# Electric fixed-wing drone with vertical take-off

**Who and why**
- Survey and inspection firms that fly large sites without a runway. They own, fly and repair the aircraft themselves.

**What it must do**
- Take off and land vertically, and cruise on its wing at 80 km/h. Reach 110 km/h for short dashes against wind.
- Take-off limit 15 kg; payload up to 3 kg.
- Fly 2 hours with a 1 kg camera, and 1 hour with 3 kg.
- Run at 44.4 V nominal, like the operators' other aircraft.

**Payload interface**
- Four M4 screws on a 50 mm square, and one 1/4-20 camera screw, all from below.
- 12 V at 1.5 A, and data.
- Room for a payload 200 mm tall when parked.

**Size and handling**
- Span at most 3 m. Broken down, nothing longer than 1.5 m.
- One person readies it in 20 minutes with hand tools.
- Landing gear, propellers, motors and actuators can be changed on site in 30 minutes.

**Loads and environment**
- Gusts of 4 g in flight. Landings of 3 g with a sideways drift force of 0.3 of the load.
- IP54; up to 40 °C in full sun.
- Someone beside the aircraft can stop all propellers by hand, whatever the flight computer does.

**Volume and money**
- 200 aircraft a year.
- Parts and assembly under €8,000 each; all tooling under €60,000.

**The maker**
- A light-aircraft shop with composite lay-up, sheet forming, routing, laser cutting, machining, printing, painting and electronics assembly. Suppliers cover moulding, casting, extrusion, sheet metal, coatings, circuit boards, motors and batteries.

## Design

## Hover sets the power, cruise sets the wing

At 15 kg the aircraft weighs 147 N. On four 432 mm propellers that is 37 N each. The ideal power is 36.8^1.5/√(2 × 1.225 × 0.147) = 372 W per rotor, so about 2.5 kW from the packs at 60% overall efficiency. Cruise is far cheaper: with an assumed glide ratio of 12 and a drive efficiency of 0.65, 147/12 × 22 m/s / 0.65 = 415 W. Hover must therefore be short. I size the main structure for 16.6 kg, a tenth over the limit.

## Four fixed lift rotors, one pusher, no tail

Tilting two lift rotors forward would save the pusher drive, about 0.5 kg. But it puts pivots and actuators into the path that keeps the aircraft up, and the owner has to maintain them. I keep the lift rotors fixed on two booms and add a pusher.

A separate tail would forgive a wandering balance point, but it adds surfaces, joints and plugs to every field assembly. I choose a swept, tailless wing with a reflexed section, two elevons and winglets. The price is a narrow balance range. I estimate the neutral point at y 582 and hold the balance point about 20 mm ahead of it. The battery tray therefore has two places, 47 mm apart: aft for large packs, forward for light ones.

The span is 2.6 m. The same body with a 3 m span would need wing panels about 1.57 m from corner to corner, over the transport limit; these are about 1.36 m.

In plan, the rear propellers clear the trailing edge by 19 mm, and, sideways, the pusher's disc by 520 − 216 − 216 = 88 mm.

## Wings that come off without weakening the body

A 25 × 1 mm tube of 7075 runs through the body into both wings, so the body carries little of the wings' bending. At 4 g one panel lifts about 232 N, centred 0.48 m out: 111 N m over 435 mm³ gives 255 MPa, against a yield of about 500. A 12 mm tube behind it takes twist. A pin at each root, crossed by an M4 screw, keeps the wing on.

Past the joiner, the front spar's 8 × 1 mm aluminium caps take over. There 62 N m across a depth of 41 mm gives 190 MPa.

## Skins: the tooling aim decides

Laminated skins would be lighter, but each takes hand lay-up, 200 times a year. Injection moulds for skins over a metre long would break the tooling budget. I vacuum-form ABS on simple tools: 0.8 mm on the body, 0.6 mm on the wings. Forming asks for shallow halves with draft, so body and wings split at a flat seam.

Thin ABS buckles unless it is backed. Doubling a wing's skins to 1.2 mm would add about 0.47 kg a panel; poured foam adds 0.2 kg, so the wings are foam-filled. The body must stay hollow, so its skins sit on 3 mm plywood frames, laser-cut with slots and tenons that locate each other.

Brackets, sockets and hinges are nylon powder prints: many shapes, few of each, no tools. The boom clamps and motor mounts, which grip round tube, are milled.

## Booms and lift drives

Each boom is a 22 × 1 mm tube of 7075. Full thrust of 60 N at both ends gives 27.5 N m at the holes for the leads, where 307 mm³ is left: 90 MPa.

Four rotors at 60 N lift 1.63 times the weight at 15 kg. In hover each motor needs 372/0.65 = 572 W at about 5,950 rpm, or 0.92 N m against 1.0 rated. Full thrust takes about 1.5 N m against a peak of 1.8. At 240 rpm per volt, spent packs at 38.4 V still give 9,200 rpm unloaded, against the 7,600 needed. The motors drive their propellers directly, on two 686 bearings.

## Pusher and elevons

At 110 km/h I estimate 15 N of drag. 15 × 30.6 / 0.75 = 612 W at 6,400 rpm is 0.91 N m, just over the motor's rated 0.9 and well under its peak of 1.8. Its controller lies in the belly with its fins in the airstream.

An elevon at full throw and that speed needs about 572 Pa × 0.039 m² × 0.06 m × 0.3 = 0.4 N m. The servo is rated at 1.0, through equal 20 mm arms. Each elevon turns on four hinges and one 2 mm wire, which draws out once the winglet is off.

## Standing on three legs

The payload's face sits 256 mm above the ground, and the pusher's tips clear it by 127 mm. The legs are flat 7075 blades, edge-on to the flow. In a 3 g landing each main leg takes 139 N upward and 42 N sideways: 139 × 0.078 + 42 × 0.309 = 24 N m. The leg springs outward, which lengthens the lever and brings that to about 33 N m. Over 100 mm³ that is 330 MPa, against a yield of 503. The tail leg takes 26 N m over 125 mm³, or 210 MPa. Four screws release a main leg, one cross bolt the tail leg.

## Power, leads and the stop button

Two 22.2 V packs in series give 44.4 V. Hover draws 2,500/38.4 = 65 A. A 150 A main fuse and a fuse for each controller protect the leads, which run inside body, wings and booms. Floating plugs at wing roots and booms mate as the parts go together. A latching button under the nose opens the drives' return path through three transistors, independently of the autopilot.

## Building and servicing

The plywood frame is bonded up and lowered into the belly skin; the upper skin closes it. Power board, radio and autopilot hang under one tray, which is fitted from below through a hatch. Each wing is closed before its foam is poured, with ducts and a box keeping the foam off leads and servo.

In the field the battery goes in first, unplugged, to steady the aircraft while one wing is on. Wings, winglets, booms and propellers follow. The packs are plugged in last, with the stop button latched.

## Check against the brief

- **Take-off limit, 3 kg payload:** estimated at 14.9 kg on 17 Ah packs. A margin of 0.1 kg is too thin to claim; to be tested on the scales.
- **1 kg for 2 hours:** to be tested. With 30 Ah packs the aircraft would weigh about 14.1 kg and carry only 0.9 kg. The ABS skins cost that mass. The packs therefore hold 28 Ah: that saves 2 × 2.57 × 2/30 = 0.34 kg, so 1 kg flies at 14.1 − 0.34 + 1 = 14.8 kg. Endurance, with a fifth in reserve and two minutes of hover, is (995 − 83)/415 = 2.2 h, of which the camera's 12 × 1.5 = 18 W takes 0.1 h. Weight and endurance pass so narrowly that both must be proved, and so must the balance: with the packs 170 mm ahead of it, the balance point lies 0.34 × 170/14.8 = 4 mm further aft than with 30 Ah, 18 mm ahead of the neutral point.
- **3 kg for 1 hour:** (604 − 83)/415 = 1.3 h; to be tested.
- **80 and 110 km/h:** to be tested; the dash leaves no continuous margin, so its longest duration must be worked out from the motor's heating.
- **44.4 V:** met.
- **Payload screws, 12 V, data:** met: four M4 on a 50 mm square and one 1/4-20, all from below. The 3 A supply bears the payload's 1.5 A and the radio's 4/12 = 0.3 A; the payload's lead is fused at 2 A. **Room below:** met, 256 mm against 200.
- **Span, longest part:** met, 2.6 m against 3 m and 1.36 m against 1.5 m.
- **4 g, 3 g landing:** the metal parts pass on paper; skins, plywood, bonds and sockets are to be tested.
- **IP54:** to be tested. An 18 mm rib stiffens each thin formed hatch, which may still squeeze its seal less than the nominal 30%. The pusher controller's base would let water into the belly if it sat bare on its frame, so a 2 mm foam gasket lies between them, and four stops set it at 1.4 mm. The frame may still bow between its screws, which are 94 mm apart. Wherever a gap shows, that hatch or frame needs more screws or a deeper rib.
- **40 °C in sun:** to be tested. On its foam a wing skin wrinkles at an estimated 14 MPa, and 4 g with 30 K of sun gives it 10. The heat in the closed body, and in lift motors that hover at 0.92 of their rated torque, has still to be worked out. 
- **Hand stop:** missed. The circuit does its part, but not the button's place: a hand reaching under the nose goes between the front propellers. Before release the button must give way to one near each wing tip, 1,270 − 520 − 216 = 534 mm outboard of the lift propellers, which costs longer leads, ducts through the foam and part of the 0.1 kg left at take-off. The added contacts at the wing roots must be doubled, because one that opens in flight would stop all five motors. A root plug's five signal contacts are all taken, by two controllers' signals and the servo's three cores. So a second plug at each root has to be worked out, with the ducts' way through the ribs and the buttons' seats at the tips. The model has none of this, and keeps the button under the nose.
- **20-minute set-up, 30-minute repairs:** to be tested.
- **Cost and tooling:** not costed; both sums are due before release, against €8,000 and €60,000. Formed ABS, laser-cut plywood, printed nylon and stock tube serve them.
- **200 a year:** these processes suit it.

design.py (build123d, millimetres) builds the pieces and their assembly, and ends with product, the parts list, where each made piece names the folder of its shop programs. Its other words: bodies: what moves as one, the first standing still; joins: how the copies of a body hold; joints: a tree, each at 0 in the pose drawn; loops: pins that close a linkage; cables: drawn only; order: each copy with the way it comes from, and how far; show: about six seconds of the product at work; yearly: how many are made in a year; spec: the ratings, loads, sizes and flows of such a product; drives: what moves each axis; tools: tool points with their payload; balances: it walks, flies, swims or balances. Part 1 of 5:

FILE: design.py
"""A tailless electric aircraft with four lift rotors on two booms, a pusher and two elevons."""

import functools
import math

from build123d import *

# x runs along the span toward the left wing, y aft from the nose, z up.

# ---- Airframe
DATUM = 343  # the plane in which the body's skins meet, above the floor
HEIGHT = 612
GLUE, SEAM = 0.1, 0.08  # a bond line, and half of that between two skins
BODY_WALL, WING_WALL = 0.8, 0.6
CLEARANCE = {3: 3.4, 4: 4.5}  # holes for M3 and M4
PLY = 3
PLATE = 2
SINK = 1.2  # a skin's nose stands upright this far past the seam, which gives it draft
TAPE_W, TAPE_T = 16, 0.3  # glass tape behind the body's seam
NOSE_STRIP_DEPTH, NOSE_STRIP_T, NOSE_STRIP_ENDS = 8, 0.4, (10, 1190)  # both wing skins lap onto it; its ends along the leading edge

# ---- Wing; s is the distance along it from the root joint
ROOT_X, ROOT_LE, ROOT_TE = 250, 270, 725
WING_SWEEPS = (31.7, 23.7)  # leading and trailing edge
DROOP = 1.5
WING_START, WING_END, CORNER_S = 0.6, 1020, 1041
CURVED = 0.74  # share of the chord that is curved; a straight wedge follows
STATIONS = (0, 0, 0.1, 0.3, 0.6, 1)  # control points of a section, as shares of its curved part
WEDGE = 0.096  # slope of each side toward the trailing edge
WING_FOIL = {1: (0.033, 0.075, 0.125, WEDGE), -1: (0.026, 0.030, 0.026, WEDGE)}  # reflexed, 11% thick: three heights and the wedge

# ---- Winglet
WINGLET_SWEEPS = (39, 25.6)
WINGLET_FOIL = (0.020, 0.036, 0.040, 0.06)
WINGLET_FOOT, WINGLET_TOP, WINGLET_CANT = 36, 296, 3.5
WINGLET_SPIGOT = 14
WINGLET_PINS = (0.33, 0.55)  # joiner and dowel as shares of the chord
WINGLET_JOINER_D, WINGLET_JOINER_BORE, WINGLET_JOINER_L, WINGLET_JOINER_IN = 12, 9, 66, 24
WINGLET_SPAR_AT, WINGLET_SPAR_T, TENON_W, TENON_FROM = 0.3, 2, 12, 18
GROOVE_S, GROOVE_W, GROOVE_D, WINGLET_SCREW_L, TIP_BOSS_D = 986, 4, 11, 8, 9  # a set screw bears in the joiner's groove, which holds the winglet even if it is slack
WINGLET_PLAY = 0.06  # turned off the joiner, which runs in the tip block's reamed bore

# ---- Body: control points of its cross-sections, from the spine out to the wing root
HULL_END, HULL_EDGE, SKIN_END = 1165, 255, 1155
NOSE_X = (0, 65, 125, 130, 145, 195, 225, HULL_EDGE)
NOSE_Y = (6, 6, 160, 155, 200)  # the last three lie on the wing's leading edge
TAIL_X = (0, 70, 92, 60, 46, 70, 225, HULL_EDGE)
HUMP = (1, 1, 0.84, 0.38, 0, 0, 0, 0)  # how much of the spine's height each has
TAPER_FROM, TAPER = 400, (0, 0, 0.3, 0.56, 1)  # how the sections pass from NOSE_X to TAIL_X
SPINE = {1: (24, 44, 134), -1: (33, 72, 112)}  # control heights of back and belly
CONE_Y, CONE_H, CONE_END_H = 700, 68, 28.5  # where the straight tail cone begins, and its half heights
FLANK = 0.00011  # how fast the wing's fillet fades into the cone
COWL_ROWS = ((SKIN_END + 0.2, 1, 1), (1172, 0.93, 0.985), (1186, 0.73, 0.965), (1196, 0.46, 0.945))  # y, share of width and of height

# ---- Frames in the body
NOSE_FRAME_Y, FRONT_FRAME_Y, MAIN_FRAME_Y, REAR_FRAME_Y, TAIL_FRAME_Y, CONE_FRAME_Y = 100, 196, 498.5, 631.5, 833.5, 960
LONGERON_X, LONGERON_FROM = 96.5, 165
FRAME_END = ROOT_X - PLY - GLUE
SLOT = PLY + 2 * GLUE
FRAME_WINDOW_AT, FRAME_WINDOW = (150, 4), (80, 20)  # the main frame bends with the joiner, so it is whole toward its shallow ends
FRAME_TENON_H, FRAME_TENON_PITCH = 6, 19  # two tenons at each of those ends, in the root rib, above and below the joiner's middle
TRAY_Z, EQUIPMENT_Z = -30, 2  # tops of the battery tray and of the equipment tray
BEAM_W, BEAM_H, BEAM_L, BEAM_SCREW_X = 8, 5, 202, 48
BATTERY_Y, EQUIPMENT_Y, PAYLOAD_Y = 347, 665, 576
BATTERY_BAY, EQUIPMENT_BAY = (150, 262), (124, 290)  # clear openings in the belly
PAYLOAD_BEAMS, EQUIPMENT_BEAMS = (-30, 30), (648, 737)  # the payload's are measured from its middle
BEAMS = [*((PAYLOAD_Y + y, TRAY_Z) for y in PAYLOAD_BEAMS), *((y, EQUIPMENT_Z) for y in EQUIPMENT_BEAMS)]
LONGERON_WINDOWS = ((222, 26, 34, 36), (280, 3, 46, 108), (335, -17, 36, 76), (411, 2, 88, 118), (571, 16, 72, 70), (576, -40, 44, 22), (693, 0, 68, 70), (786, 0, 72, 42))  # y, z, length and height
# The battery tray is lifted to its stops, with its keyholes over two thumb screws, and slid aft into the main frame, or forward into the front frame to balance light packs.
# There it settles with the screws' heads in their seats: even with slack screws it can't slide until it is lifted out of them.
TRAY_W, TRAY_TAB_X, TRAY_TAB_W, TRAY_SLIDE, TRAY_TRIM = BATTERY_BAY[0] - 2, 60, 20, 24, 47  # TRAY_TRIM: from its aft place to its forward one
TRAY_FRONT, TRAY_BACK = FRONT_FRAME_Y + PLY / 2 + 0.5 + TRAY_TRIM, MAIN_FRAME_Y - PLY / 2 - 0.5
THUMB_AT, THUMB_HEAD, KEYHOLE_D, SEAT_D, SEAT_DEPTH = (66, 254), (10, 16), 11, 10.6, 2.5
HANGER_X, HANGER_H, HANGER_WALL, HANGER_PEG_D = 60, 35, 1, 5
HANGER_PEGS = [(y, TRAY_Z + HANGER_H / 2) for y in (208, 246)]
GUIDE_L, GUIDE_RAMP, GUIDE_RAMP_X, GUIDE_PEG_D = 39, (14, 7), 62, 4
GUIDE_PEGS = [(TRAY_W / 2 + 2, TRAY_Z + z) for z in (-7, 4)]
RAIL_X, RAIL_T, RAIL_H, RAIL_RIB_YS = 58.4, 2, 14, (292, 420)  # the rails bear 4 g on the large packs with 25 MPa at most
GRIP_Y, GRIP_L, GRIP_H, GRIP_LEG, GRIP_BAR = 358, 10, 26, 10, 5
GRIP_TENON_X, GRIP_TENON_R = RAIL_X + RAIL_T - GRIP_LEG / 2, 2  # the handle's legs run on through the tray
HATCH_LAND, RIM_W, HATCH_GAP, HATCH_SCREW_IN = 11, 17, 0.5, 10  # the end screws stand this far in from the opening's sides
STIFFENER_T, STIFFENER_H, STIFFENER_PLAY = 1.2, 18, 1
SEAL_T, SEAL_SQUEEZED, HATCH_NUT_D = 2, 1.4, 5  # the nuts' barrels stop the hatch on its seal
WASHER_T, WASHER_SQUEEZED = 1, 0.85  # rubber washers under the screws in the skin
RIM_DEPTH = BODY_WALL + 2 * GLUE
HATCH_PROUD = BODY_WALL + SEAL_SQUEEZED - RIM_DEPTH
PAYLOAD_WAY_D, MEMBRANE_D, MEMBRANE_LIP_D, MEMBRANE_T = 92, 102, 87.2, 1
RING_Y, RING_L, RING_WALL, FIREWALL_T = SKIN_END - 15, 12, 2.5, 3
CORD_D, CORD_PATH, CORD_GROOVE = 3, (71, 37, 13.5), (4.2, 2)  # the firewall's sponge seal, squeezed by 33%; it bows the firewall by 0.01
GROMMET_D = 10
FIREWALL_SCREWS = [(x, z) for x in (-44, 44) for z in (-9, 9)]

MAIN_Y, MAIN_Z, MAIN_D, MAIN_S = 515, 3.5, 25, 245.5  # MAIN_S: the rib at which its sleeve ends
REAR_Y, REAR_Z, REAR_D, REAR_S = 620, 0, 12, 100
JOINER_WALL, REAR_WALL, SLEEVE_WALL, SLEEVE_PLAY = 1, 0.6, 0.6, 0.3  # the sleeves are bonded on the fixtures' ground mandrels, which line them up alike in every body and wing
SLEEVE_PAST, JOINER_FLOAT = 7, 1.8  # a sleeve runs on past its rib, so that the joiner passes through that rib and still has room at each end
BUFFER_T = 3  # a foam pad on each sleeve's stop takes up that room
JOINER_BLOCK_L, JOINER_BLOCK_H, JOINER_BLOCK_WALL = 24, 28, 2
ROOT_GAP, ROOT_SEAL_T, ROOT_SEAL_W, ROOT_SEAL_YS = 0.7, 1, 4, (378, 642)  # the root pin's collar sets the gap, which squeezes the seal by 30%
PLUG_Y = 568
PIN_Y, PIN_Z, PIN_D, PIN_L, PIN_NECK, PIN_NECK_W = 400, 6, 8, 25, 5, 4.2
TOMMY_D, TOMMY_Z = 2.5, 18.5  # a bar holds the pin while its nut is tightened
LOCK_SIDE, LOCK_L, LOCK_SCREW_Y, KEY_HOLE_D = 16, 34, 12, 8
LOCK_X, COTTER_Y = ROOT_X - PLY - LOCK_SIDE / 2, PIN_NECK / 2 + 2.05  # the M4 lock screw crosses the pin's neck like a cotter
DSUB_FLANGE, DSUB_SHELL, DSUB_SHELL_H, DSUB_BACK = (12.5, 53), (9.4, 40), 6, 6  # D-sub shell B
DSUB_MATED, DSUB_FLOAT = 2 * PLY + ROOT_GAP, 0.5  # shell B mates at 6.12 to 6.88; each plug floats this far each way on two bushes
DSUB_HOLE, DSUB_POLES = (10.6, 41.2), (-14.5, -7.6, 7.6, 14.5)
DSUB_SCREWS, DSUB_PILOT_D = [(0, -23.52), (0, 23.52)], 2.3
DSUB_WINDOW = (DSUB_FLANGE[0] + 1.4, DSUB_FLANGE[1] + 1.4)
BUSH_D, BUSH_TOP = 3.6, 0.5
CARRIER, CARRIER_PEG_Y, CARRIER_PEG_D = (20, 70), 31.5, 4

# ---- Inside the wing
SPAR_AT, SPAR_START, SPAR_END = 0.17, 7, WING_END - 0.9  # share of the chord, and s at its ends
SPAR_SLOT, SPAR_SLOTS = (40, 14), (50, 165, 350, 415, 480, 585, 650, 715, 820, 875, 930)  # the foam passes through them
SPAR_CAP_W, SPAR_CAP_T, SPAR_CAP_END = 8, 1, WING_END - 7  # the front spar's caps bear 4 g at 16.6 kg with 190 MPa
FOAM_START, FOAM_TAIL = 4.3, 30  # on the foam a skin wrinkles at 14 MPa; 4 g and 30 K of sun together give it 10
SPAR_BLOCK_L, SPAR_BLOCK_H, SPAR_BLOCK_Z = 24, 30, -5
BOOM_S, BOOM_Z, HARDPOINT_W = 271, -28, 48
RIBS = {"inner": REAR_S, "boom inner": MAIN_S, "boom outer": 2 * BOOM_S - MAIN_S, "middle": 530, "outer": 770, "tip inner": 975}
HARDPOINT_AHEAD, HARDPOINT_H, CHAMBER_ROOF = 12, 18, 20  # its reach ahead of its clamp's middle, its height, and the roof over the boom's socket
PEG_D, PEG_Y, PEG_Z = 5, 6, -2  # two at each end of a hardpoint, in the boom ribs
HARNESS_Z, SERVO_LEAD_Y = 14.5, 3.8  # the servo's cores run this far behind the harness's middle
DAM_T, DUCT_MOUTHS, SERVO_DUCT_D, SERVO_DUCT_WALL = 0.8, ((43, 12.4), (38, 8)), 10, 0.3  # ducts and boxes keep the foam from the leads, the plugs and the servo
POUR_AT, POUR_D, VENT_D, ROOT_VENT_AT, TIP_VENTS_AT = 0.09, 10, 3, 0.85, (0.09, 0.6)  # the places are shares of the chord
TIP_RIB_S = WING_END - PLY / 2

# ---- Elevon and its servo, along and across the hinge line
ELEVON_S, ELEVON_L, ELEVON_CHORD, ELEVON_GAP, THROW = 400, 648, 60, 1.5, 25
COVE_DRAFT, COVE_EDGE_R = 5, 5  # the cove is formed with the skin
GAP_SEAL_W, GAP_SEAL_T, GAP_SEAL_EDGE = 16, 0.25, 3  # its edge lies this far ahead of the hinge
ELEVON_RIB, ELEVON_PLUG, ELEVON_SPAR_D, ELEVON_SPAR_WALL = 3, 9, 8, 0.5
REAR_SPAR_Y, REAR_SPAR_H, REAR_SPAR_ENDS, HINGE_TENON = -15, 14, (-20, 666), (4, 5)  # it carries all four hinges
HINGE_L, HINGE_PIN_D, PIN_PLAY, HINGE_BLOCK_GAP = 12, 2, 0.03, 7
HINGE_PIN_ENDS, HINGE_PIN_CHAMFER, HOOK_R, HOOK_L = (-19, 678.7), 0.3, 3, 4  # one wire through all hinges; it is drawn out by its hook once the winglet is off
END_HINGES, MIDDLE_HINGES = (-HINGE_BLOCK_GAP - HINGE_L / 2, ELEVON_L + HINGE_BLOCK_GAP + HINGE_L / 2), (ELEVON_L / 3, 2 * ELEVON_L / 3)
ARM_W, EYE_R, KNUCKLE_L, COVE_HOLE_D, NOSE_HOLE_D = 4, 3.2, 20, 7.5, 10
HINGE_NOSE_D, END_FLOAT = 6.5, 0.3
HORN = 20  # the servo's arm is as long
SERVO_L, SERVO_T, SERVO_H, SERVO_SHAFT = 36, 15, 30, 10  # case, and the shaft's distance from its end
SERVO_Y, COVER_Z, COVER_T = -105, -13.6, 2.5
SERVO_X, SERVO_Z = 6, COVER_Z + COVER_T + SERVO_T / 2  # where the shaft leaves the case
SERVO_TAB_X, SERVO_TAB_PITCH = 6, 43
COVER_AT, COVER_SIZE, SERVO_FRAME_W, SERVO_TIE_X, SERVO_TIE_T = (18, -113), (58, 62), 6, -12, 4
COVER_SCREWS = [(COVER_AT[0] + x, COVER_AT[1] + y) for x in (-25, 25) for y in (-27, 27)]
SERVO_FLOOR, SERVO_ROOF, SERVO_FOOT = COVER_Z + 4.5, SERVO_Z + SERVO_T / 2 + 1, (14, 4, 12)
SNOUT_AT, SNOUT = (27, SERVO_Y - 55), (16, 10)  # where the servo's lead turns into its duct; the room's width, and its length ahead of there
CLEVIS_L, CLEVIS_W, CLEVIS_BORE, CLEVIS_PIN_D, ROD_D, ROD_L = 20, 8, 11, 2, 3, 80
CLEVIS_SLEEVE_D, CLEVIS_SLOT = 3, ELEVON_RIB + 0.3  # the screw clamps the sleeve, on which horn or arm turns

BOOM_D, BOOM_WALL, BOOM_SEAT_D = 22, 1, 22.1
LEAD_IN = 0.5  # chamfer at the mouth of a seat
FRONT_ROTOR_Y, REAR_ROTOR_Y = 60, 1100
CLAMP_YS, CLAMP_L, CLAMP_BOLT_X, CLAMP_PAD = (540, 728), 20, 18.5, 4
COLLAR_R, LUG_W, LUG_H, LUG_SCREW_Z, SLIT, CUTTER_R = 14, 18, 19, 15, 2, 3.1
BOOM_PLUG_X, BOOM_PLUG_Y, BOOM_SHELF_Z, WELL_END = 15.5, 590, -3, 622  # the plug stands beside the boom
BOOM_WAY_D, BOOM_WAY_Y = 14, 13  # the leads enter at the neutral axis, which leaves the boom 90 MPa at full thrust
POT_D, POT_WALL, POT_ROOF, POT_CENTRE_D, POT_SCREW_X, POT_SCREW_DEPTH = 50, 1.5, 3, 10, 20, 8
SOCKET_FROM, SOCKET_TO, BOOM_STOP, SOCKET_SCREW_Y, POT_WAY_D = 26, 48, 25, 38, 16
SLIT_FROM, PINCH_Y = 27, 40
CAP_T, CAP_DOME, CAP_DOME_D, CAP_CHAMFER = 2, 3, 32, 1
LIFT_MOTOR_D, LIFT_MOTOR_H, LIFT_BOLT_CIRCLE, LIFT_LEADS_Y, LEADS_D = 56, 28, 25, -17, 7
PROP_D, PROP_ROOT, PROP_HUB_H, PROP_SCREW_X, PROP_PLATE_T = 432, 8, 7, 6, 2
PROP_PARKED = (0, 59, 0, 15)  # off the boom: front left, rear left, front right, rear right
LIFT_BLADE = ((14, 4.6, 0, 3.5), (24, 4.4, 20, 5.5), (36, 3.5, 24, 6), (41, 3, 18, 5.5), (39, 2.5, 14, 5), (34, 2.1, 11.5, 4.5), (28, 1.8, 10, 4), (20, 1.4, 8.5, 4), (7, 1, 7.5, 4))  # chord, thickness, pitch angle and height, evenly from root to tip
FAIRING_FROM, FAIRING_TO = 385, 885
FAIRING_ROWS = ((12.4, 12.4, 0), (16.5, 17, 0.5), (23, 26.5, 5), (27, 33, 8), (27.5, 34, 8), (27.5, 34, 8), (27.5, 34, 8), (27, 33, 8), (23, 26.5, 5), (16.5, 17, 0.5), (12.4, 12.4, 0))  # half width, half height and centre above the boom, at even steps
FAIRING_SPLIT, FAIRING_WALL, FAIRING_COLLAR = 635, 1.1, 12

# ---- Pusher
PUSHER_MOTOR_D, PUSHER_MOTOR_L, PUSHER_BOLT_CIRCLE, PUSHER_LEADS_X = 50, 60, 30, 18
PUSHER_HUB_H, PUSHER_PARKED = 14, 6
PUSHER_BLADE = ((15, 10, 10, 7), (25, 7, 38, 7), (34, 5, 38, 7), (38, 3.9, 29, 7), (38, 3.1, 23, 7), (35, 2.5, 19.5, 7), (30, 2, 16.5, 7), (23, 1.5, 14, 7), (9, 1, 13, 7))

# ---- Legs, 7075 here
# A 3 g landing at 16.6 kg, with a drift of 0.3, bends a main leg with 330 MPa and 35 N m, and the tail leg with 210 MPa and 26 N m; they yield at 503
LEG_T, LEG_W, LEG_TIP_W, LEG_SPLAY, LEG_BEND_R = 5, 24, 20, 10, 25
LEG_FLANGE, LEG_FLANGE_W, LEG_EAR_L = 36, 44, 27
LEG_HOLES = [(x, y) for x in (7, 21) for y in (-16, 16)]  # that landing pulls on an insert with 470 N
MAIN_LEG_AT = (170, 335, -27)  # its length follows from the height
TAIL_LEG_AT, TAIL_LEG_W, TAIL_LEG_TAPER = (0, 854, -21), 30, 160  # its top, its width there, and the length over which it narrows; it flies edge-on like the main legs
TAIL_LEG_IN, TAIL_LEG_PLAY, TAIL_BOLT_Z, TAIL_SOCKET_WALL = 50, 0.3, -43, 3
LEG_SOCKET_W, LEG_SOCKET_H, LEG_SOCKET_R = LEG_FLANGE_W + 2, 24, 1.8
CHEEK_T, LEG_PEG_D = 2, 10  # each socket's cheeks are bonded and pegged to two webs: 350 N on a peg, or 0.6 MPa in the glue
LEG_PEGS, TAIL_PEGS, TAIL_FRAME_PEGS = ((-12, 35), (52, 35)), ((-9, 18), (8, -15)), ((-34, -11), (34, -11))  # from the leg's top
TAIL_YOKE_H, WEB_TENON_Z, WEB_TENONS = 24, 8, (24, 12)  # a leg web's tenons, in the longeron and in the root rib
FOOT_R, FOOT_DEPTH = 4.5, 16

# ---- Fittings on the skin
WHIP_Y, WHIP_H, STUB_Y, STUB_H = 790, 180, 690, 24
PITOT_D, PITOT_Z, PITOT_FROM, PITOT_L = 4, -5, -57, 170
PITOT_SOCKET_D, PITOT_SOCKET_L, NIPPLE_X, NIPPLE_L = 8, 21, 2.2, 6
BUTTON_AT = (-30, 150)  # under the nose, between the front propellers
ESC_Y, ESC_SUNK, ESC_PLATE, ESC_FINS = 1030, 2.6, (40, 104, 2), 4  # the pusher's controller lies in the belly with its fins in the air
ESC_SCREWS = [(x, y) for x in (-16, 16) for y in (-47, 47)]
ESC_STOP_D = 5  # its base stops on four studs of its frame, with the gasket squeezed by 30%
ESC_LEAD_WAY = (22, 96)  # its leads go in with it, bent up at three diameters
SMA_D, SMA_HOLE_D, SMA_L, SMA_NUT_H, SMA_SEAT = 6.35, 6.5, 11, 1.8, 2.6  # 1/4-36 bulkhead jack; its flange lies SMA_SEAT under the skin's outside
BRACKET_W, BRACKET_T, BRACKET_RIB_X, BRACKET_RIB_T, BRACKET_FOOT_Z = 40, 1.2, 7.5, 1.6, 36  # under the whip, whose drag at 130 km/h gives it 3 MPa

# ---- Equipment
PACK, PACK_Y, PACK_PLAY = (70, 210, 90), 390, 2  # packs may be 4 longer
LIGHT_PACK = (56, 137, 98)  # 6S 17 Ah, 1.46 kg: two of them at the tray's front, with the tray forward, balance the full payload
PACK_STOP_L, PACK_STOP_SCREW_X = 60, 10  # the stop is screwed on ahead of the large packs, or behind the light ones
PACK_STOP_YS = (PACK_Y - PACK[1] / 2 - PACK_PLAY - BEAM_W / 2, TRAY_FRONT + 1 + LIGHT_PACK[1] + PACK_PLAY + BEAM_W / 2)
STRAP_W, STRAP_T, STRAP_YS, LIGHT_STRAP_YS = 20, 1.2, (PACK_Y - 55, PACK_Y + 55), (268, 335)
QS10_X, QS10_Z, QS10_BODY, QS10_PITCH, QS10_SCREW_X, QS10_PLUG_END = 30, -44, (32, 16), 15, 22, 31
FUSE_Z, FUSE_HOLDER, FUSE_STUD_X, FUSE_SCREW_X = -67, (46, 22, 20), 15, 27.5  # for a MIDI fuse, M5 studs 30 apart
CLIP_H, CLIP_YS, CLIP_Z, LEAD_WAY = 4.2, (335, 468), 34, (86, 36)
CLIP_X = LONGERON_X - PLY / 2 - CLIP_H
EQUIPMENT_TRAY_YS = (641, 808)  # board, radio and autopilot hang under it, with their sockets toward the hatch
BOARD_Y, BOARD_SIZE, BOARD_T, SPACER_H = 684, (112, 96), 1.6, 10
BOARD_HOLES = [(x, y) for x in (-51, 51) for y in (-24, 43)]
BOARD_PADS = {"plus": (-33, 10), "minus": (33, 10), "servos": (-21.5, 43.3), "stop": (-8, 43), "avionics": (8, 43), "payload": (24, 43), "radio": (42, 43)}  # seen from the parts' side
XT60_XS, XT60_Y, XT60_PITCH = (-40, -20, 0, 20, 40), -34, 7.2  # rear left, front left, pusher, front right and rear right
BOARD_CORNER_R, TERMINAL_H, TERMINAL_PITCH, TERMINAL_PIN_D = 3, 9, 2.54, 1.5  # each battery terminal is pressed in on 5 x 5 pins
DAMPER_D, DAMPER_H, DAMPER_STUD = 15, 15, 8
BALL_D, BALL_NECK_D, BALL_FLANGE_D = 14, 6, 9  # the autopilot's deck, 75 g, hangs on four of 1 N/mm: 37 Hz upright and 19 sideways, under rotors that turn at 95 to 127
PAYLOAD_DAMPERS = [(x, y) for x in (-BEAM_SCREW_X, BEAM_SCREW_X) for y in PAYLOAD_BEAMS]
PAYLOAD_Z, PAYLOAD_D, PAYLOAD_WALL, PAYLOAD_PAD, PAYLOAD_ARM_T = -87, 88, 1.2, 3, 3  # its pads stand proud of the hatch
PAYLOAD_HOLES = [(x, y) for x in (-25, 25) for y in (-25, 25)]  # 4 x M4 on a 50 square
CAMERA_THREAD, CAMERA_INSERT_D, PAYLOAD_SOCKET_D, PAYLOAD_SOCKET_Y = 6.35, 8, 10, 35  # 1/4-20
DECK_AT, DECK_SIZE, DECK_DAMPERS = (14, 773), (78, 62), [(x, y) for x in (-31, 31) for y in (-20, 20)]
AUTOPILOT, RADIO, PUSHER_ESC, LIFT_ESC, AIRSPEED = (44, 62, 22), (28, 66, 16), (28, 70, 14), (24, 38, 14), (20, 26, 12)
AUTOPILOT_SOCKETS = (32, 13)  # between its two rows, and along a row
RADIO_AT, GNSS_D, GNSS_H, GNSS_YS, AIRSPEED_Y = (-46, 775), 44, 14, (150, 692), 178
SHELF_W, SHELF_Z = 110, 1


# ================================================================ Sections and lofts


def tan(degrees):
    return math.tan(math.radians(degrees))


def bezier(values, t):
    n = len(values) - 1
    return sum(math.comb(n, i) * t**i * (1 - t) ** (n - i) * v for i, v in enumerate(values))


def wing_chord(s):
    """Leading edge and chord at s."""
    le, te = ROOT_LE + s * tan(WING_SWEEPS[0]), ROOT_TE + s * tan(WING_SWEEPS[1])
    return le, te - le


def winglet_chord(h):
    le, chord = wing_chord(CORNER_S)
    return le + h * tan(WINGLET_SWEEPS[0]), chord + h * (tan(WINGLET_SWEEPS[1]) - tan(WINGLET_SWEEPS[0]))


def foil_heights(chord, shape, sink=SINK):
    """Control heights of one side of a section; the last two lead into its wedge."""
    *heights, wedge = shape
    return [-sink, *(chord * h for h in heights), *(chord * wedge * (1 - CURVED * k) for k in STATIONS[-2:])]


def foil_height(chord, shape, share):
    if share >= CURVED:
        return chord * shape[-1] * (1 - share)
    return bezier(foil_heights(chord, shape), math.sqrt(max(share, 0) / CURVED))


def foil(le, chord, shape, sweeps, depth=0.0, first=0.0, past=0.0, sink=SINK):
    """Points (y, height) on one side of a section, depth under its surface. The last one ends the wedge, past behind the trailing edge."""
    ys, zs, points = [le + chord * CURVED * k for k in STATIONS], foil_heights(chord, shape, sink), []
    for i in range(17):
        t = first + (1 - first) * i / 16
        y, z = bezier(ys, t), bezier(zs, t)
        dy, dz = (bezier([b - a for a, b in zip(v, v[1:])], t) for v in (ys, zs))
        ny, nz = -dz / math.hypot(dy, dz), dy / math.hypot(dy, dz)
        lean = tan(sweeps[0]) + (tan(sweeps[1]) - tan(sweeps[0])) * (y - le) / chord
        under = depth * math.hypot(1, lean * ny)
        points.append((y - under * ny, z - under * nz))
    end = le + chord + past
    return [*points, (end, points[-1][1] - shape[-1] * (end - points[-1][0]))]


def smooth(points):
    return Edge.make_spline([Vector(p) for p in points], parameters=list(range(len(points))))


def straight(*points):
    return [Edge.make_line(a, b) for a, b in zip(points, points[1:])]


def pair(x):
    return [(-x, 0), (x, 0)]


def half_section(x, points, side):
    """One side of a section at x, closed well beyond the seam."""
    curve = [Vector(x, y, side * z) for y, z in points]
    floor = [Vector(x, p.Y, -side * 8) for p in (curve[-1], curve[0])]
    return Wire([smooth(curve[:-1]), *straight(*curve[-2:], *floor, curve[0])])


def whole_section(upper, lower):
    """Both sides of a section, from their points in space."""
    nose = straight(lower[0], upper[0]) if (upper[0] - lower[0]).length > 1e-6 else []
    return Wire([smooth(upper[:-1]), *straight(*upper[-2:], *lower[:-3:-1]), smooth(lower[-2::-1]), *nose])


@functools.cache
def wing_loft(side, depth):
    """The upper (1) or lower (-1) half of the left wing, depth under its skin."""
    return Solid.make_loft([half_section(s, foil(*wing_chord(s), WING_FOIL[side], WING_SWEEPS, depth, past=20), side) for s in (-10 - depth, WING_END + 10 + depth)], ruled=True)


@functools.cache
def winglet_loft(side, depth):
    """Half a winglet lying along x, with a drafted top."""
    half = Solid.make_loft([half_section(h, foil(*winglet_chord(h), WINGLET_FOIL, WINGLET_SWEEPS, depth, past=20), side) for h in (WINGLET_FOOT - 10 - depth, WINGLET_TOP + 10)], ruled=True)
    return half.split(Plane((WINGLET_TOP - depth, 0, 0), z_dir=(-1, 0, -side * tan(5))))


ELEVON_ANGLE = math.atan(WEDGE / math.cos(math.radians(WING_SWEEPS[1])))
ELEVON_R = ELEVON_CHORD * math.sin(ELEVON_ANGLE)


def elevon_outline(depth, tail=0.0):
    """The elevon's section in the YZ plane, round about the hinge; it ends where it is tail thick."""
    r = ELEVON_R - depth
    y, z = r * math.sin(ELEVON_ANGLE), r * math.cos(ELEVON_ANGLE)
    end = y + (z - tail / 2) / math.tan(ELEVON_ANGLE)
    back = [(0, end, tail / 2), (0, end, -tail / 2)] if tail else [(0, end, 0)]
    return Face(Wire([Edge.make_three_point_arc((0, y, -z), (0, -r, 0), (0, y, z)), *straight((0, y, z), *back, (0, y, -z))]))


def hull_surface(u, t, side):
    """A point of the body's back (1) or belly (-1): u runs from the spine (0) to the wing root (1), t from the nose to the tail."""
    across = abs(u)
    front = bezier([*NOSE_Y, *(wing_chord(x - ROOT_X)[0] for x in NOSE_X[-3:])], across)
    station = HULL_END * t * t
    y = station + front * (1 - t * t)
    taper = bezier(TAPER, max(y - TAPER_FROM, 0) / (HULL_END - TAPER_FROM))
    x = bezier(NOSE_X, across) * (1 - taper) + bezier(TAIL_X, across) * taper
    te = sum(wing_chord(x - ROOT_X))
    wing = foil_height(te - front, WING_FOIL[side], (y - front) / (te - front)) - FLANK * max(y - te, 0) ** 2
    slope = (CONE_H - CONE_END_H) / (HULL_END - CONE_Y)
    controls = [-SINK, *SPINE[side], CONE_H + slope * CONE_Y * (1 - STATIONS[-2]), CONE_H]
    spine = bezier(controls, math.sqrt(station / CONE_Y)) if station < CONE_Y else CONE_H - slope * (station - CONE_Y)
    hump = bezier(HUMP, across)
    return Vector(math.copysign(x, u), y, side * (hump * spine + (1 - hump) * wing))


def hull_point(u, t, side, depth):
    """The point depth under the surface, and the way out."""
    here, step = hull_surface(u, t, side), 1e-4
    out = (hull_surface(u + step, t, side) - hull_surface(u - step, t, side)).cross(hull_surface(u, t + step, side) - here).normalized() * side
    return here - out * depth, out


@functools.cache
def hull_at(x, y, side, depth=0.0):
    """The plane that touches the back or belly above (x, y), depth under its surface, facing out."""
    u, t = abs(x) / HULL_EDGE, math.sqrt(y / HULL_END)
    for _ in range(20):
        here, out = hull_point(u, t, side, depth)
        dx, dy = abs(x) - here.X, y - here.Y
        if math.hypot(dx, dy) < 1e-3:
            break
        a, b = ((hull_point(u + du, t + dt, side, depth)[0] - here) * 1000 for du, dt in ((1e-3, 0), (0, 1e-3)))
        area = a.X * b.Y - a.Y * b.X
        u += max(-0.1, min(0.1, (dx * b.Y - dy * b.X) / area))
        t = max(t / 2, t + (a.X * dy - a.Y * dx) / area)
    return Plane((x, y, here.Z), z_dir=(math.copysign(1, x) * out.X, out.Y, out.Z))


@functools.cache
def hull_loft(side, depth):
    """The back or belly as a solid, depth under its skin, closed well beyond the seam."""
    wires = []
    for i in range(-20, 21):
        line = [hull_point(i / 20, j / 40, side, depth)[0] for j in range(41)]
        if abs(i) == 20:
            line = [Vector(math.copysign(HULL_EDGE, i), p.Y, p.Z) for p in line]
        floor = [Vector(p.X, p.Y, -side * (120 + depth)) for p in (line[-1], line[0])]
        wires.append(Wire([smooth(line), *straight(line[-1], *floor, line[0])]))
    return Solid.make_loft(wires)


def block(x0, x1, y0, y1, z0, z1):
    return Solid.make_box(abs(x1 - x0), abs(y1 - y0), abs(z1 - z0), Plane((min(x0, x1), min(y0, y1), min(z0, z1))))


def frame_outline(plane, start, end):
    """The face of a plywood frame that stands in plane and fills the body from start to end along that plane's x."""
    count, sides = math.ceil((end - start) / 10), []
    for side in (1, -1):
        points = []
        for i in range(count + 1):
            along = start + (end - start) * i / count
            faces = [plane.from_local_coords((along, 0, off)) for off in (-PLY / 2, PLY / 2)]
            points.append((along, side * min(abs(hull_at(round(abs(p.X), 3), round(p.Y, 3), side, BODY_WALL + GLUE).origin.Z) for p in faces)))
        sides.append(points)
    top, bottom = sides
    return Face(Wire([smooth(top), *straight(top[-1], bottom[-1]), smooth(bottom[::-1]), *straight(bottom[0], top[0])]))


def cone_section(y, depth, wide=1.0, high=1.0, at=None):
    """The tail cone's outline at y, depth under its skin; scaled by wide and high, and moved to y = at."""

    def point(u):
        t = math.sqrt(y / HULL_END)
        for _ in range(4):
            t += (y - hull_point(u, t, 1, depth)[0].Y) / (2 * HULL_END * t)
        return hull_point(u, t, 1, depth)[0]

    low, top = 0.0, 0.8
    for _ in range(20):
        low, top = ((low + top) / 2, top) if point((low + top) / 2).Z > 0 else (low, (low + top) / 2)
    arch = [point(low * k / 8) for k in range(-8, 9)]
    return Wire([smooth([(p.X * wide, at or y, side * p.Z * high * (0 < i < 16)) for i, p in enumerate(arch)][::side]) for side in (1, -1)])


def rib_outline(s, wall, short=24):
    """The face of a rib at s, in y and z; it ends short of the trailing edge."""
    le, te = wing_chord(s + PLY / 2)[0], sum(wing_chord(s - PLY / 2))
    sides = [[Vector(y, side * z) for y, z in foil(le, te - le, WING_FOIL[side], WING_SWEEPS, wall + GLUE, first=0.1, past=-short)] for side in (1, -1)]
    return Face(whole_section(*sides))


def wing_inside(s, share):
    """y, and the heights of the lower and upper skin's inner faces there."""
    le, chord = wing_chord(s)
    return le + share * chord, *(side * (foil_height(chord, WING_FOIL[side], share) - WING_WALL) for side in (-1, 1))


def spar_sweep(share, sweeps=WING_SWEEPS):
    return math.degrees(math.atan(tan(sweeps[0]) * (1 - share) + tan(sweeps[1]) * share))


SPAR_STRETCH = 1 / math.cos(math.radians(spar_sweep(SPAR_AT)))
LAP_W = PLY * SPAR_STRETCH + PLY * tan(spar_sweep(SPAR_AT)) + 2 * GLUE  # the slot in which a rib and the swept spar cross


def sleeve_d(joiner_d):
    return joiner_d + SLEEVE_PLAY + 2 * SLEEVE_WALL


def sleeve_end(s):
    return ROOT_X + s + PLY / 2 + SLEEVE_PAST


# ================================================================ Places


def other(place):
    """The same place on the right side."""
    (x, y, z), (a, b, c) = place.position, place.orientation
    return Location((-x, y, z), (a, -b, -c))


def both(*places):
    """Places on the left side, then the same on the right."""
    return [*places, *map(other, places)]


DOWN, AFT, FORE, LEFTWARD, RIGHTWARD = Rot(180, 0, 0), Rot(-90, 0, 0), Rot(90, 0, 0), Rot(0, 90, 0), Rot(0, -90, 0)  # where a piece's z points
ROLLED = Rot(0, 180, 0)
STANDING = (Align.CENTER, Align.CENTER, Align.MIN)
HANGING = (Align.CENTER, Align.CENTER, Align.MAX)
BODY = Pos(0, 0, DATUM)
WING = BODY * Pos(ROOT_X, 0, 0) * Rot(0, DROOP, 0)
LEVEL = Rot(0, -DROOP, 0)  # the root joint's axes, as the wing sees them
NOSE_IN_WING = Pos(0, ROOT_LE, 0) * Rot(0, 0, WING_SWEEPS[0])
HINGE_IN_WING = Pos(ELEVON_S, sum(wing_chord(ELEVON_S)) - ELEVON_CHORD / math.cos(math.radians(WING_SWEEPS[1])), 0) * Rot(0, 0, WING_SWEEPS[1])
HINGE = WING * HINGE_IN_WING
WINGLET_IN_WING = Pos(CORNER_S, 0, 0) * Rot(0, -90 - WINGLET_CANT, 0)
WINGLET = WING * WINGLET_IN_WING
BOOM_IN_WING = WING * Pos(BOOM_S, 0, BOOM_Z)
BOOM = Pos(BOOM_IN_WING.position)
MOUNTS = both(BOOM * Pos(0, FRONT_ROTOR_Y, 0), BOOM * Pos(0, REAR_ROTOR_Y, 0) * Rot(0, 0, 180))
LIFT_MOTORS = [m * Pos(0, 0, LUG_H) for m in MOUNTS]
LIFT_ROTORS = [Pos(m.position) * Rot(0, 0, 90 - parked) for m, parked in zip(LIFT_MOTORS, PROP_PARKED)]
CLAMPS = both(*(BOOM_IN_WING * Pos(0, y, 0) for y in CLAMP_YS))
PUSHER = BODY * Pos(0, SKIN_END, 0) * AFT
PUSHER_ROTOR = PUSHER * Rot(0, 0, PUSHER_PARKED)
LEGS = [BODY * Pos(MAIN_LEG_AT), other(BODY * Pos(MAIN_LEG_AT)) * Rot(0, 0, 180)]
TAIL_LEG = BODY * Pos(TAIL_LEG_AT)
TAIL_LEG_L = DATUM + TAIL_LEG_AT[2] - FOOT_R
TAIL_SOCKET = (LEG_T + TAIL_LEG_PLAY + 2 * TAIL_SOCKET_WALL, 2 * (TAIL_LEG_AT[1] - TAIL_FRAME_Y - PLY / 2 - GLUE), TAIL_SOCKET_WALL)  # its sheath in plan, and the corners' radius
WEB_OFFSET = LEG_SOCKET_W / 2 + GLUE + PLY / 2  # each leg socket is bonded between two webs
LEG_WEBS = {"front": MAIN_LEG_AT[1] - WEB_OFFSET, "rear": MAIN_LEG_AT[1] + WEB_OFFSET}
TRAY = BODY * Pos(0, 0, TRAY_Z)
EQUIPMENT = BODY * Pos(0, 0, EQUIPMENT_Z)
BOARD = EQUIPMENT * Pos(0, BOARD_Y, -PLATE - SPACER_H) * ROLLED
DECK = EQUIPMENT * Pos(*DECK_AT, -PLATE - DAMPER_H)
PAYLOAD = BODY * Pos(0, PAYLOAD_Y, PAYLOAD_Z)
PAYLOAD_H = TRAY_Z - DAMPER_H - PAYLOAD_Z
ESC_IN_BODY = Pos(0, ESC_Y, hull_at(0, ESC_Y, -1).origin.Z + ESC_SUNK) * Rot(math.degrees(math.atan2(CONE_H - CONE_END_H, HULL_END - CONE_Y)), 0, 0)
LINK_X = ELEVON_RIB / 2
ARM_PIN, HORN_PIN = Vector(LINK_X, SERVO_Y, SERVO_Z - HORN), Vector(LINK_X, 0, -HORN)
LINK_L = (HORN_PIN - ARM_PIN).length
LINK = HINGE * Pos((ARM_PIN + HORN_PIN) / 2) * Rot(math.degrees(math.atan2(SERVO_Z, SERVO_Y)) + 180, 0, 0)
TAB_YS = [SERVO_Y + SERVO_SHAFT - SERVO_L / 2 + y for y in (-SERVO_TAB_PITCH / 2, SERVO_TAB_PITCH / 2)]
BAYS = {"battery": (BATTERY_Y, BATTERY_BAY), "equipment": (EQUIPMENT_Y, EQUIPMENT_BAY)}
WINGLET_PIN_AT = [(y, (low + high) / 2) for y, low, high in (wing_inside(TIP_RIB_S, share) for share in WINGLET_PINS)]
TIP_BOSS_AT = (GROOVE_S, WINGLET_PIN_AT[0][0], wing_inside(GROOVE_S, (WINGLET_PIN_AT[0][0] - wing_chord(GROOVE_S)[0]) / wing_chord(GROOVE_S)[1])[1] - WING_WALL)  # flush with the lower skin


def hatch_screws(bay, depth=0.0):
    """A plane on the belly for each screw of that bay's hatch, depth under the skin's surface."""
    y, (width, length) = BAYS[bay]
    ends = [(x, y + way * (length + HATCH_LAND) / 2) for way in (-1, 1) for x in (HATCH_SCREW_IN - width / 2, width / 2 - HATCH_SCREW_IN)]
    flanks = [(way * (width + HATCH_LAND) / 2, y) for way in (-1, 1)]
    return [hull_at(*point, -1).offset(-depth) for point in ends + flanks]


def leg_drop():
    """Length of a main leg's straight blade, from its bend to the centre of the foot."""
    splay = math.radians(LEG_SPLAY)
    bend = LEG_T / 2 + (LEG_BEND_R + LEG_T / 2) * (1 - math.sin(splay))
    return (DATUM + MAIN_LEG_AT[2] - bend - FOOT_R) / math.cos(splay)


def blade_top():
    """Where a main leg's blade leaves its bend, with z up along the blade."""
    return Pos(LEG_FLANGE, 0, -LEG_T - LEG_BEND_R) * Rot(0, -LEG_SPLAY, 0) * Pos(LEG_BEND_R + LEG_T / 2, 0, 0)


# ================================================================ Centre body


def bay_outline(bay, more):
    """A bay's opening in plan, grown by more all round; a rim's outside has square corners."""
    y, (width, length) = BAYS[bay]
    with BuildSketch() as outline, Locations((0, y)):
        Rectangle(width + 2 * more, length + 2 * more)
        if more != RIM_W:
            fillet(outline.vertices(), 6 + more)
    return outline.face()


def under(face):
    """All that lies under a face in plan."""
    return Solid.extrude(face, (0, 0, -110))


def bore(plane, d, reach=4):
    """A hole through a skin, square to it."""
    return Solid.make_cylinder(d / 2, 2 * reach, plane.offset(-reach))

def belly_openings():
    """The outlines in plan that are routed out of the lower body skin."""
    with BuildSketch() as openings:
        add([bay_outline(bay, HATCH_LAND) for bay in BAYS])
        with Locations(*(leg * Pos(LEG_FLANGE / 2, 0, -leg.position.Z) for leg in LEGS)):
            RectangleRounded(LEG_FLANGE + 2 * GLUE, LEG_SOCKET_W + 2 * GLUE, LEG_SOCKET_R + GLUE)
        with Locations(TAIL_LEG_AT[:2]):
            RectangleRounded(TAIL_SOCKET[0] + 2 * GLUE, TAIL_SOCKET[1] + 2 * GLUE, TAIL_SOCKET[2] + GLUE)
        with Locations((0, ESC_Y)):
            RectangleRounded(ESC_PLATE[0] + 1, ESC_PLATE[1] + 1, 3.5)
    return openings.faces()


PITOT_HOLE = Plane((0, NOSE_Y[0] + 1.5, PITOT_Z), z_dir=(0, -1, 0))


def body_skin_holes(side):
    """Plane and diameter of each hole that is drilled in a body skin."""
    if side > 0:
        return [(hull_at(0, y, 1), SMA_HOLE_D) for y in (WHIP_Y, STUB_Y)]
    keys = [Plane(hull_at(x, PIN_Y + COTTER_Y, -1).origin, z_dir=(0, 0, -1)) for x in (-LOCK_X, LOCK_X)]
    return [(PITOT_HOLE, PITOT_D + 0.2), (hull_at(*BUTTON_AT, -1), 12.2), *((key, KEY_HOLE_D) for key in keys)]


def body_skin(side):
    with BuildPart() as skin:
        add(hull_loft(side, 0) & block(-ROOT_X + 0.2, ROOT_X - 0.2, -10, SKIN_END, side * SEAM, side * 110))
        add(hull_loft(side, BODY_WALL), mode=Mode.SUBTRACT)
        add([bore(*hole) for hole in body_skin_holes(side)], mode=Mode.SUBTRACT)
        if side < 0:
            add([under(face) for face in belly_openings()], mode=Mode.SUBTRACT)
    return skin.part


def make_upper_body_skin():
    return body_skin(1)


def make_lower_body_skin():
    return body_skin(-1)


def make_nose_tape():  # laid wet on the lower skin, so that the upper one laps onto it
    def point(u, z, depth):
        side, low, top = 1 if z > 0 else -1, 0.0, 0.3
        for _ in range(20):
            here = hull_point(u, (low + top) / 2, side, depth)[0]
            low, top = ((low + top) / 2, top) if side * here.Z < abs(z) else (low, (low + top) / 2)
        before, edge, after = (hull_surface(u + du, 0, 1) for du in (-1e-3, 0, 1e-3))
        return here + (after - before) * (edge.X - here.X) / (after.X - before.X)

    def section(u):
        outer, inner = ([point(u, TAPE_W * i / 8, BODY_WALL + GLUE + depth) for i in range(-4, 5)] for depth in (0, TAPE_T))
        return Wire([smooth(outer), *straight(outer[-1], inner[-1]), smooth(inner[::-1]), *straight(inner[0], outer[0])])

    with BuildPart() as tape:
        add(Solid.make_loft([section(i / 40) for i in range(-38, 39)]))
        add(bore(PITOT_HOLE, PITOT_D + 0.4), mode=Mode.SUBTRACT)
    return tape.part


def make_flank_tape():  # the same behind the seam of the tail cone
    with BuildPart() as tape:
        add(hull_loft(1, BODY_WALL + GLUE) & block(0, ROOT_X, TAIL_FRAME_Y + 10, RING_Y - 1, 0, TAPE_W / 2))
        add(hull_loft(1, BODY_WALL + GLUE + TAPE_T), mode=Mode.SUBTRACT)
        mirror(about=Plane.XY)
    return tape.part


def belly_patch(bay, inner, outer, depth, thickness, hole_d):
    """A piece of the belly's shape round a bay, from inner (None: no opening) to outer beyond its clear opening."""
    outline = bay_outline(bay, outer)
    if inner is not None:
        outline = Face(outline.outer_wire(), [bay_outline(bay, inner).outer_wire()])
    with BuildPart() as patch:
        add(hull_loft(-1, depth) & under(outline))
        add(hull_loft(-1, round(depth + thickness, 3)), mode=Mode.SUBTRACT)
        add([bore(plane, hole_d) for plane in hatch_screws(bay)], mode=Mode.SUBTRACT)
    return patch.part


def payload_way(d=PAYLOAD_WAY_D):
    """The opening in the equipment hatch through which the payload's mount reaches, in plan."""
    with BuildSketch() as opening, Locations((0, PAYLOAD_Y)):
        Circle(d / 2)
    return opening.face()


def make_hatch(bay):
    with BuildPart() as hatch:
        add(belly_patch(bay, None, HATCH_LAND - HATCH_GAP, -HATCH_PROUD, BODY_WALL, CLEARANCE[3]))
        if bay == "equipment":
            add(under(payload_way()), mode=Mode.SUBTRACT)
    return hatch.part


def make_hatch_stiffener(bay):  # a rib all round, by which the hatch presses its seal between the screws too
    outside, inside = (bay_outline(bay, -STIFFENER_PLAY - less).outer_wire() for less in (0, STIFFENER_T))
    belly = hull_loft(-1, round(BODY_WALL - HATCH_PROUD + GLUE, 3))
    with BuildPart() as stiffener:
        add(belly & under(Face(outside, [inside])))
        add(Pos(0, 0, STIFFENER_H) * belly, mode=Mode.SUBTRACT)
    return stiffener.part


def make_payload_membrane():  # its lip closes that opening round the mount
    depth = round(BODY_WALL - HATCH_PROUD, 3)
    with BuildPart() as membrane:
        add(hull_loft(-1, depth) & under(payload_way(MEMBRANE_D)))
        add([hull_loft(-1, round(depth + MEMBRANE_T, 3)), under(payload_way(MEMBRANE_LIP_D))], mode=Mode.SUBTRACT)
    return membrane.part


def make_hatch_rim(bay):
    return belly_patch(bay, 0, RIM_W, RIM_DEPTH, BODY_WALL, HATCH_NUT_D + 2 * GLUE)


def make_hatch_seal(bay):  # foam tape, which the hatch squeezes by 30%
    return belly_patch(bay, 0.5, HATCH_LAND - 0.5, RIM_DEPTH - SEAL_T, SEAL_T, HATCH_NUT_D)


def plywood(plane, sketch):
    with BuildPart() as plate:
        extrude(plane * sketch, amount=PLY / 2, both=True)
    return plate.part


def bulkhead_outline(y, start, end):
    return frame_outline(Plane.XZ.offset(-y), start, end)


def longeron_slots():
    with Locations((-LONGERON_X, 0), (LONGERON_X, 0)):
        Rectangle(SLOT, 110, align=(Align.CENTER, Align.MAX), mode=Mode.SUBTRACT)


def make_nose_frame():
    with BuildSketch() as frame:
        add(bulkhead_outline(NOSE_FRAME_Y, -75, 75))
        with Locations((0, 25), (0, -31)):
            SlotOverall(80, 22, mode=Mode.SUBTRACT)
        with Locations((0, PITOT_Z)):
            Circle(PITOT_SOCKET_D / 2 + GLUE, mode=Mode.SUBTRACT)
    return plywood(Plane.XZ, frame.sketch)


def tab_mortises():
    with Locations(*((x, TRAY_Z - PLATE - GLUE) for x in (-TRAY_TAB_X, TRAY_TAB_X))):
        Rectangle(TRAY_TAB_W + 3, PLATE + 0.6, align=(Align.CENTER, Align.MIN), mode=Mode.SUBTRACT)


def make_front_frame():
    with BuildSketch() as frame:
        add(bulkhead_outline(FRONT_FRAME_Y, -130, 130))
        for z, width in ((31, 136), (-31, 80)):
            with Locations((0, z)):
                SlotOverall(width, 44, mode=Mode.SUBTRACT)
        with Locations((0, CLIP_Z)), Locations(*pair(CLIP_X - 2)):
            Circle(5, mode=Mode.SUBTRACT)
        tab_mortises()
        longeron_slots()
    return plywood(Plane.XZ, frame.sketch)


QS10_SCREWS = [(way * QS10_X + x, QS10_Z) for way in (1, -1) for x in (-QS10_SCREW_X, QS10_SCREW_X)]
FUSE_SCREWS = [(x, FUSE_Z) for x in (-FUSE_SCREW_X, FUSE_SCREW_X)]


def make_main_frame():
    with BuildSketch() as frame:
        add(bulkhead_outline(MAIN_FRAME_Y, -FRAME_END, FRAME_END))
        with Locations((0, MAIN_Z)), GridLocations(2 * (FRAME_END + PLY / 2 - GLUE), FRAME_TENON_PITCH, 2, 2):
            Rectangle(PLY, FRAME_TENON_H)
        with Locations((0, 45)):
            SlotOverall(150, 50, mode=Mode.SUBTRACT)
        with Locations((0, -4)):
            SlotOverall(150, 28, mode=Mode.SUBTRACT)
        tab_mortises()
        with Locations(*((way * x, z) for way in (-1, 1) for x, z in GUIDE_PEGS)):
            Circle(GUIDE_PEG_D / 2 + GLUE, mode=Mode.SUBTRACT)
        with Locations(*((way * LEAD_WAY[0], LEAD_WAY[1]) for way in (-1, 1))):
            Circle(5, mode=Mode.SUBTRACT)
        with Locations(*QS10_SCREWS, *FUSE_SCREWS):
            Circle(CLEARANCE[3] / 2, mode=Mode.SUBTRACT)
        with Locations(*((way * FRAME_WINDOW_AT[0], FRAME_WINDOW_AT[1]) for way in (-1, 1))):
            SlotOverall(*FRAME_WINDOW, mode=Mode.SUBTRACT)
        with Locations((-QS10_X, QS10_Z), (QS10_X, QS10_Z)):
            Rectangle(QS10_BODY[0] + 0.4, QS10_BODY[1] + 0.4, mode=Mode.SUBTRACT)
        longeron_slots()
    return plywood(Plane.XZ, frame.sketch)


def make_rear_frame():  # an arch over the equipment bay
    with BuildSketch() as frame:
        add(bulkhead_outline(REAR_FRAME_Y, -FRAME_END, FRAME_END))
        with Locations((0, 36)):
            RectangleRounded(EQUIPMENT_BAY[0] + 2 * RIM_W + 2, 150, 30, align=(Align.CENTER, Align.MAX), mode=Mode.SUBTRACT)
        longeron_slots()
    return plywood(Plane.XZ, frame.sketch)


def peg_holes(origin, pegs):
    with Locations(origin), Locations(*pegs):
        Circle(LEG_PEG_D / 2 + GLUE, mode=Mode.SUBTRACT)


def make_tail_frame():
    with BuildSketch() as frame:
        add(bulkhead_outline(TAIL_FRAME_Y, -102, 102))
        with Locations((0, 8)):
            SlotOverall(140, 52, mode=Mode.SUBTRACT)
        peg_holes(TAIL_LEG_AT[::2], TAIL_FRAME_PEGS)
    return plywood(Plane.XZ, frame.sketch)


def make_cone_frame():
    with BuildSketch() as frame:
        add(bulkhead_outline(CONE_FRAME_Y, -80, 80))
        SlotOverall(120, 44, mode=Mode.SUBTRACT)
    return plywood(Plane.XZ, frame.sketch)


def make_tail_web():
    with BuildSketch() as web:
        add(frame_outline(Plane.YZ.offset(WEB_OFFSET), TAIL_FRAME_Y + PLY / 2 + GLUE, CONE_FRAME_Y - PLY / 2 - GLUE))
        with Locations((915, 0)):
            RectangleRounded(64, 64, 16, mode=Mode.SUBTRACT)
        with Locations((TAIL_FRAME_Y + PLY / 2 + GLUE, TAIL_LEG_AT[2] + TAIL_FRAME_PEGS[0][1])):  # for the socket's yoke
            Rectangle(2 * (CHEEK_T + GLUE), TAIL_YOKE_H + 2 * GLUE, mode=Mode.SUBTRACT)
        peg_holes(TAIL_LEG_AT[1:], TAIL_PEGS)
    return plywood(Plane.YZ, web.sketch)


def make_leg_web(name):
    with BuildSketch() as web:
        add(bulkhead_outline(LEG_WEBS[name], LONGERON_X + PLY / 2 + GLUE, FRAME_END))
        for x, height in zip((LONGERON_X + 2 * GLUE, FRAME_END + PLY / 2 - GLUE), WEB_TENONS):
            with Locations((x, WEB_TENON_Z)):
                Rectangle(PLY, height)
        with Locations((124, 4)):
            Circle(20, mode=Mode.SUBTRACT)
        peg_holes(MAIN_LEG_AT[::2], LEG_PEGS)
    return plywood(Plane.XZ, web.sketch)


def web_mortises(height):
    with Locations(*((y, WEB_TENON_Z) for y in LEG_WEBS.values())):
        Rectangle(SLOT, height + 2 * GLUE, mode=Mode.SUBTRACT)


def make_longeron():
    with BuildSketch() as longeron:
        add(frame_outline(Plane.YZ.offset(LONGERON_X), LONGERON_FROM, TAIL_FRAME_Y - PLY / 2 - GLUE))
        with Locations(*((y, 0) for y in (FRONT_FRAME_Y, MAIN_FRAME_Y, REAR_FRAME_Y))):
            Rectangle(SLOT, 110, align=(Align.CENTER, Align.MIN), mode=Mode.SUBTRACT)
        with Locations(*((y, z + BEAM_H / 2) for y, z in BEAMS)):
            Rectangle(BEAM_W + 2 * GLUE, BEAM_H + 2 * GLUE, mode=Mode.SUBTRACT)
        for y, z, d in ((MAIN_Y, MAIN_Z, MAIN_D), (REAR_Y, REAR_Z, REAR_D)):
            with Locations((y, z)):
                Circle(sleeve_d(d) / 2 + GLUE, mode=Mode.SUBTRACT)
        for y, z, length, height in LONGERON_WINDOWS:
            with Locations((y, z)):
                RectangleRounded(length, height, min(16, height / 3), mode=Mode.SUBTRACT)
        with Locations(*HANGER_PEGS):
            Circle(HANGER_PEG_D / 2 + GLUE, mode=Mode.SUBTRACT)
        web_mortises(WEB_TENONS[0])
    return plywood(Plane.YZ, longeron.sketch)


def make_nose_shelf():
    with BuildSketch() as shelf:
        Rectangle(SHELF_W, FRONT_FRAME_Y - NOSE_FRAME_Y - PLY - 2 * GLUE)
        with Locations((-38, 0), (38, 0)):
            SlotOverall(68, 18, rotation=90, mode=Mode.SUBTRACT)
    return plywood(Plane.XY, shelf.sketch)


def root_rib_face(s, wall, pin_d, screw_d):
    with BuildSketch() as rib:
        add(rib_outline(s, wall + GLUE / 2))
        for y, z, d in ((MAIN_Y, MAIN_Z, sleeve_d(MAIN_D) + 2 * GLUE), (REAR_Y, REAR_Z, sleeve_d(REAR_D) + 2 * GLUE), (PIN_Y, PIN_Z, pin_d), (PIN_Y - LOCK_SCREW_Y, PIN_Z, screw_d), (PIN_Y + LOCK_SCREW_Y, PIN_Z, screw_d)):
            with Locations((y, z)):
                Circle(d / 2, mode=Mode.SUBTRACT)
        with Locations((PLUG_Y, 0)):
            RectangleRounded(*DSUB_WINDOW[::-1], 1.5, mode=Mode.SUBTRACT)
            with Locations(*pair(CARRIER_PEG_Y)):
                Circle(CARRIER_PEG_D / 2 + GLUE, mode=Mode.SUBTRACT)
    return rib.face()


def make_body_root_rib():
    with BuildSketch() as rib:
        add(root_rib_face(-PLY / 2, BODY_WALL, 12.5, CLEARANCE[3]))
        web_mortises(WEB_TENONS[1])
        with Locations((MAIN_FRAME_Y, MAIN_Z)), GridLocations(0, FRAME_TENON_PITCH, 1, 2):
            Rectangle(SLOT, FRAME_TENON_H + 2 * GLUE, mode=Mode.SUBTRACT)
    return plywood(Plane.YZ, rib.sketch)


def make_root_seal():  # round the pin, both joiners and the plug
    front, back = ROOT_SEAL_YS
    with BuildSketch() as band:
        add(rib_outline(-PLY / 2, BODY_WALL + GLUE))
        with Locations(((front + back) / 2, 0)):
            Rectangle(back - front, 100, mode=Mode.INTERSECT)
        offset(amount=-ROOT_SEAL_W, mode=Mode.SUBTRACT)
    with BuildPart() as seal:
        extrude(Plane.YZ * band.sketch, amount=ROOT_SEAL_T, dir=(1, 0, 0))
    return seal.part


def make_plug_carrier():  # pegged and bonded behind a root rib; its plug is screwed in from outside
    with BuildPart() as carrier:
        with BuildSketch(Plane.XY.offset(-GLUE)):
            RectangleRounded(*CARRIER, 4)
            RectangleRounded(*DSUB_HOLE, 1, mode=Mode.SUBTRACT)
        extrude(amount=GLUE - 1 - DSUB_BACK)
        with BuildSketch():
            RectangleRounded(*DSUB_WINDOW, 1.5)
        extrude(amount=-1, mode=Mode.SUBTRACT)
        with Locations(*DSUB_SCREWS):
            Hole(DSUB_PILOT_D / 2)
        with Locations((0, -CARRIER_PEG_Y, -GLUE), (0, CARRIER_PEG_Y, -GLUE)):
            Cylinder(CARRIER_PEG_D / 2, PLY - GLUE, align=STANDING)
    return carrier.part


def tapped_bar(length, screw_x):
    with BuildPart() as bar:
        Box(length, BEAM_W, BEAM_H, align=STANDING)
        with Locations(*pair(screw_x)):
            Hole(2)
    return bar.part


def make_tray_beam():
    return tapped_bar(BEAM_L, BEAM_SCREW_X)


def tube(d, wall, length, lead_in=None):
    """Along x; lead_in "outside" or "inside" chamfers those edges by half the wall."""
    with BuildPart() as piece:
        with BuildSketch(Plane.YZ):
            Circle(d / 2)
            Circle(d / 2 - wall, mode=Mode.SUBTRACT)
        extrude(amount=length / 2, both=True)
        if lead_in:
            chamfer(piece.edges().filter_by(GeomType.CIRCLE).group_by(SortBy.RADIUS)[-1 if lead_in == "outside" else 0], wall / 2)
    return piece.part


def make_body_sleeve(d):
    return tube(sleeve_d(d), SLEEVE_WALL, 2 * ROOT_X - 0.6, "inside")


def make_wing_sleeve(d, s):
    return tube(sleeve_d(d), SLEEVE_WALL, sleeve_end(s) - ROOT_X - ROOT_GAP - 0.3, "inside")


def make_joiner(d, wall, s):
    return tube(d, wall, 2 * (sleeve_end(s) - PLY - JOINER_FLOAT), "outside")


def make_sleeve_stop(d):
    with BuildSketch() as stop:
        Circle((d + SLEEVE_PLAY - GLUE) / 2)
    return plywood(Plane.YZ, stop.sketch)


def make_lock_block():  # takes the root pin; a screw from below passes the pin's neck and seats on the block
    with BuildPart() as lock:
        Box(LOCK_SIDE, LOCK_L, LOCK_SIDE)
        with Locations(Plane.YZ):
            with Locations((0, 0, LOCK_SIDE / 2)):
                CounterSinkHole(PIN_D / 2, PIN_D / 2 + LEAD_IN, counter_sink_angle=90)
            with Locations((-LOCK_SCREW_Y, 0), (LOCK_SCREW_Y, 0)):
                Hole(1.5)
        with Locations((0, COTTER_Y, 0)):
            Hole(2)
    return lock.part
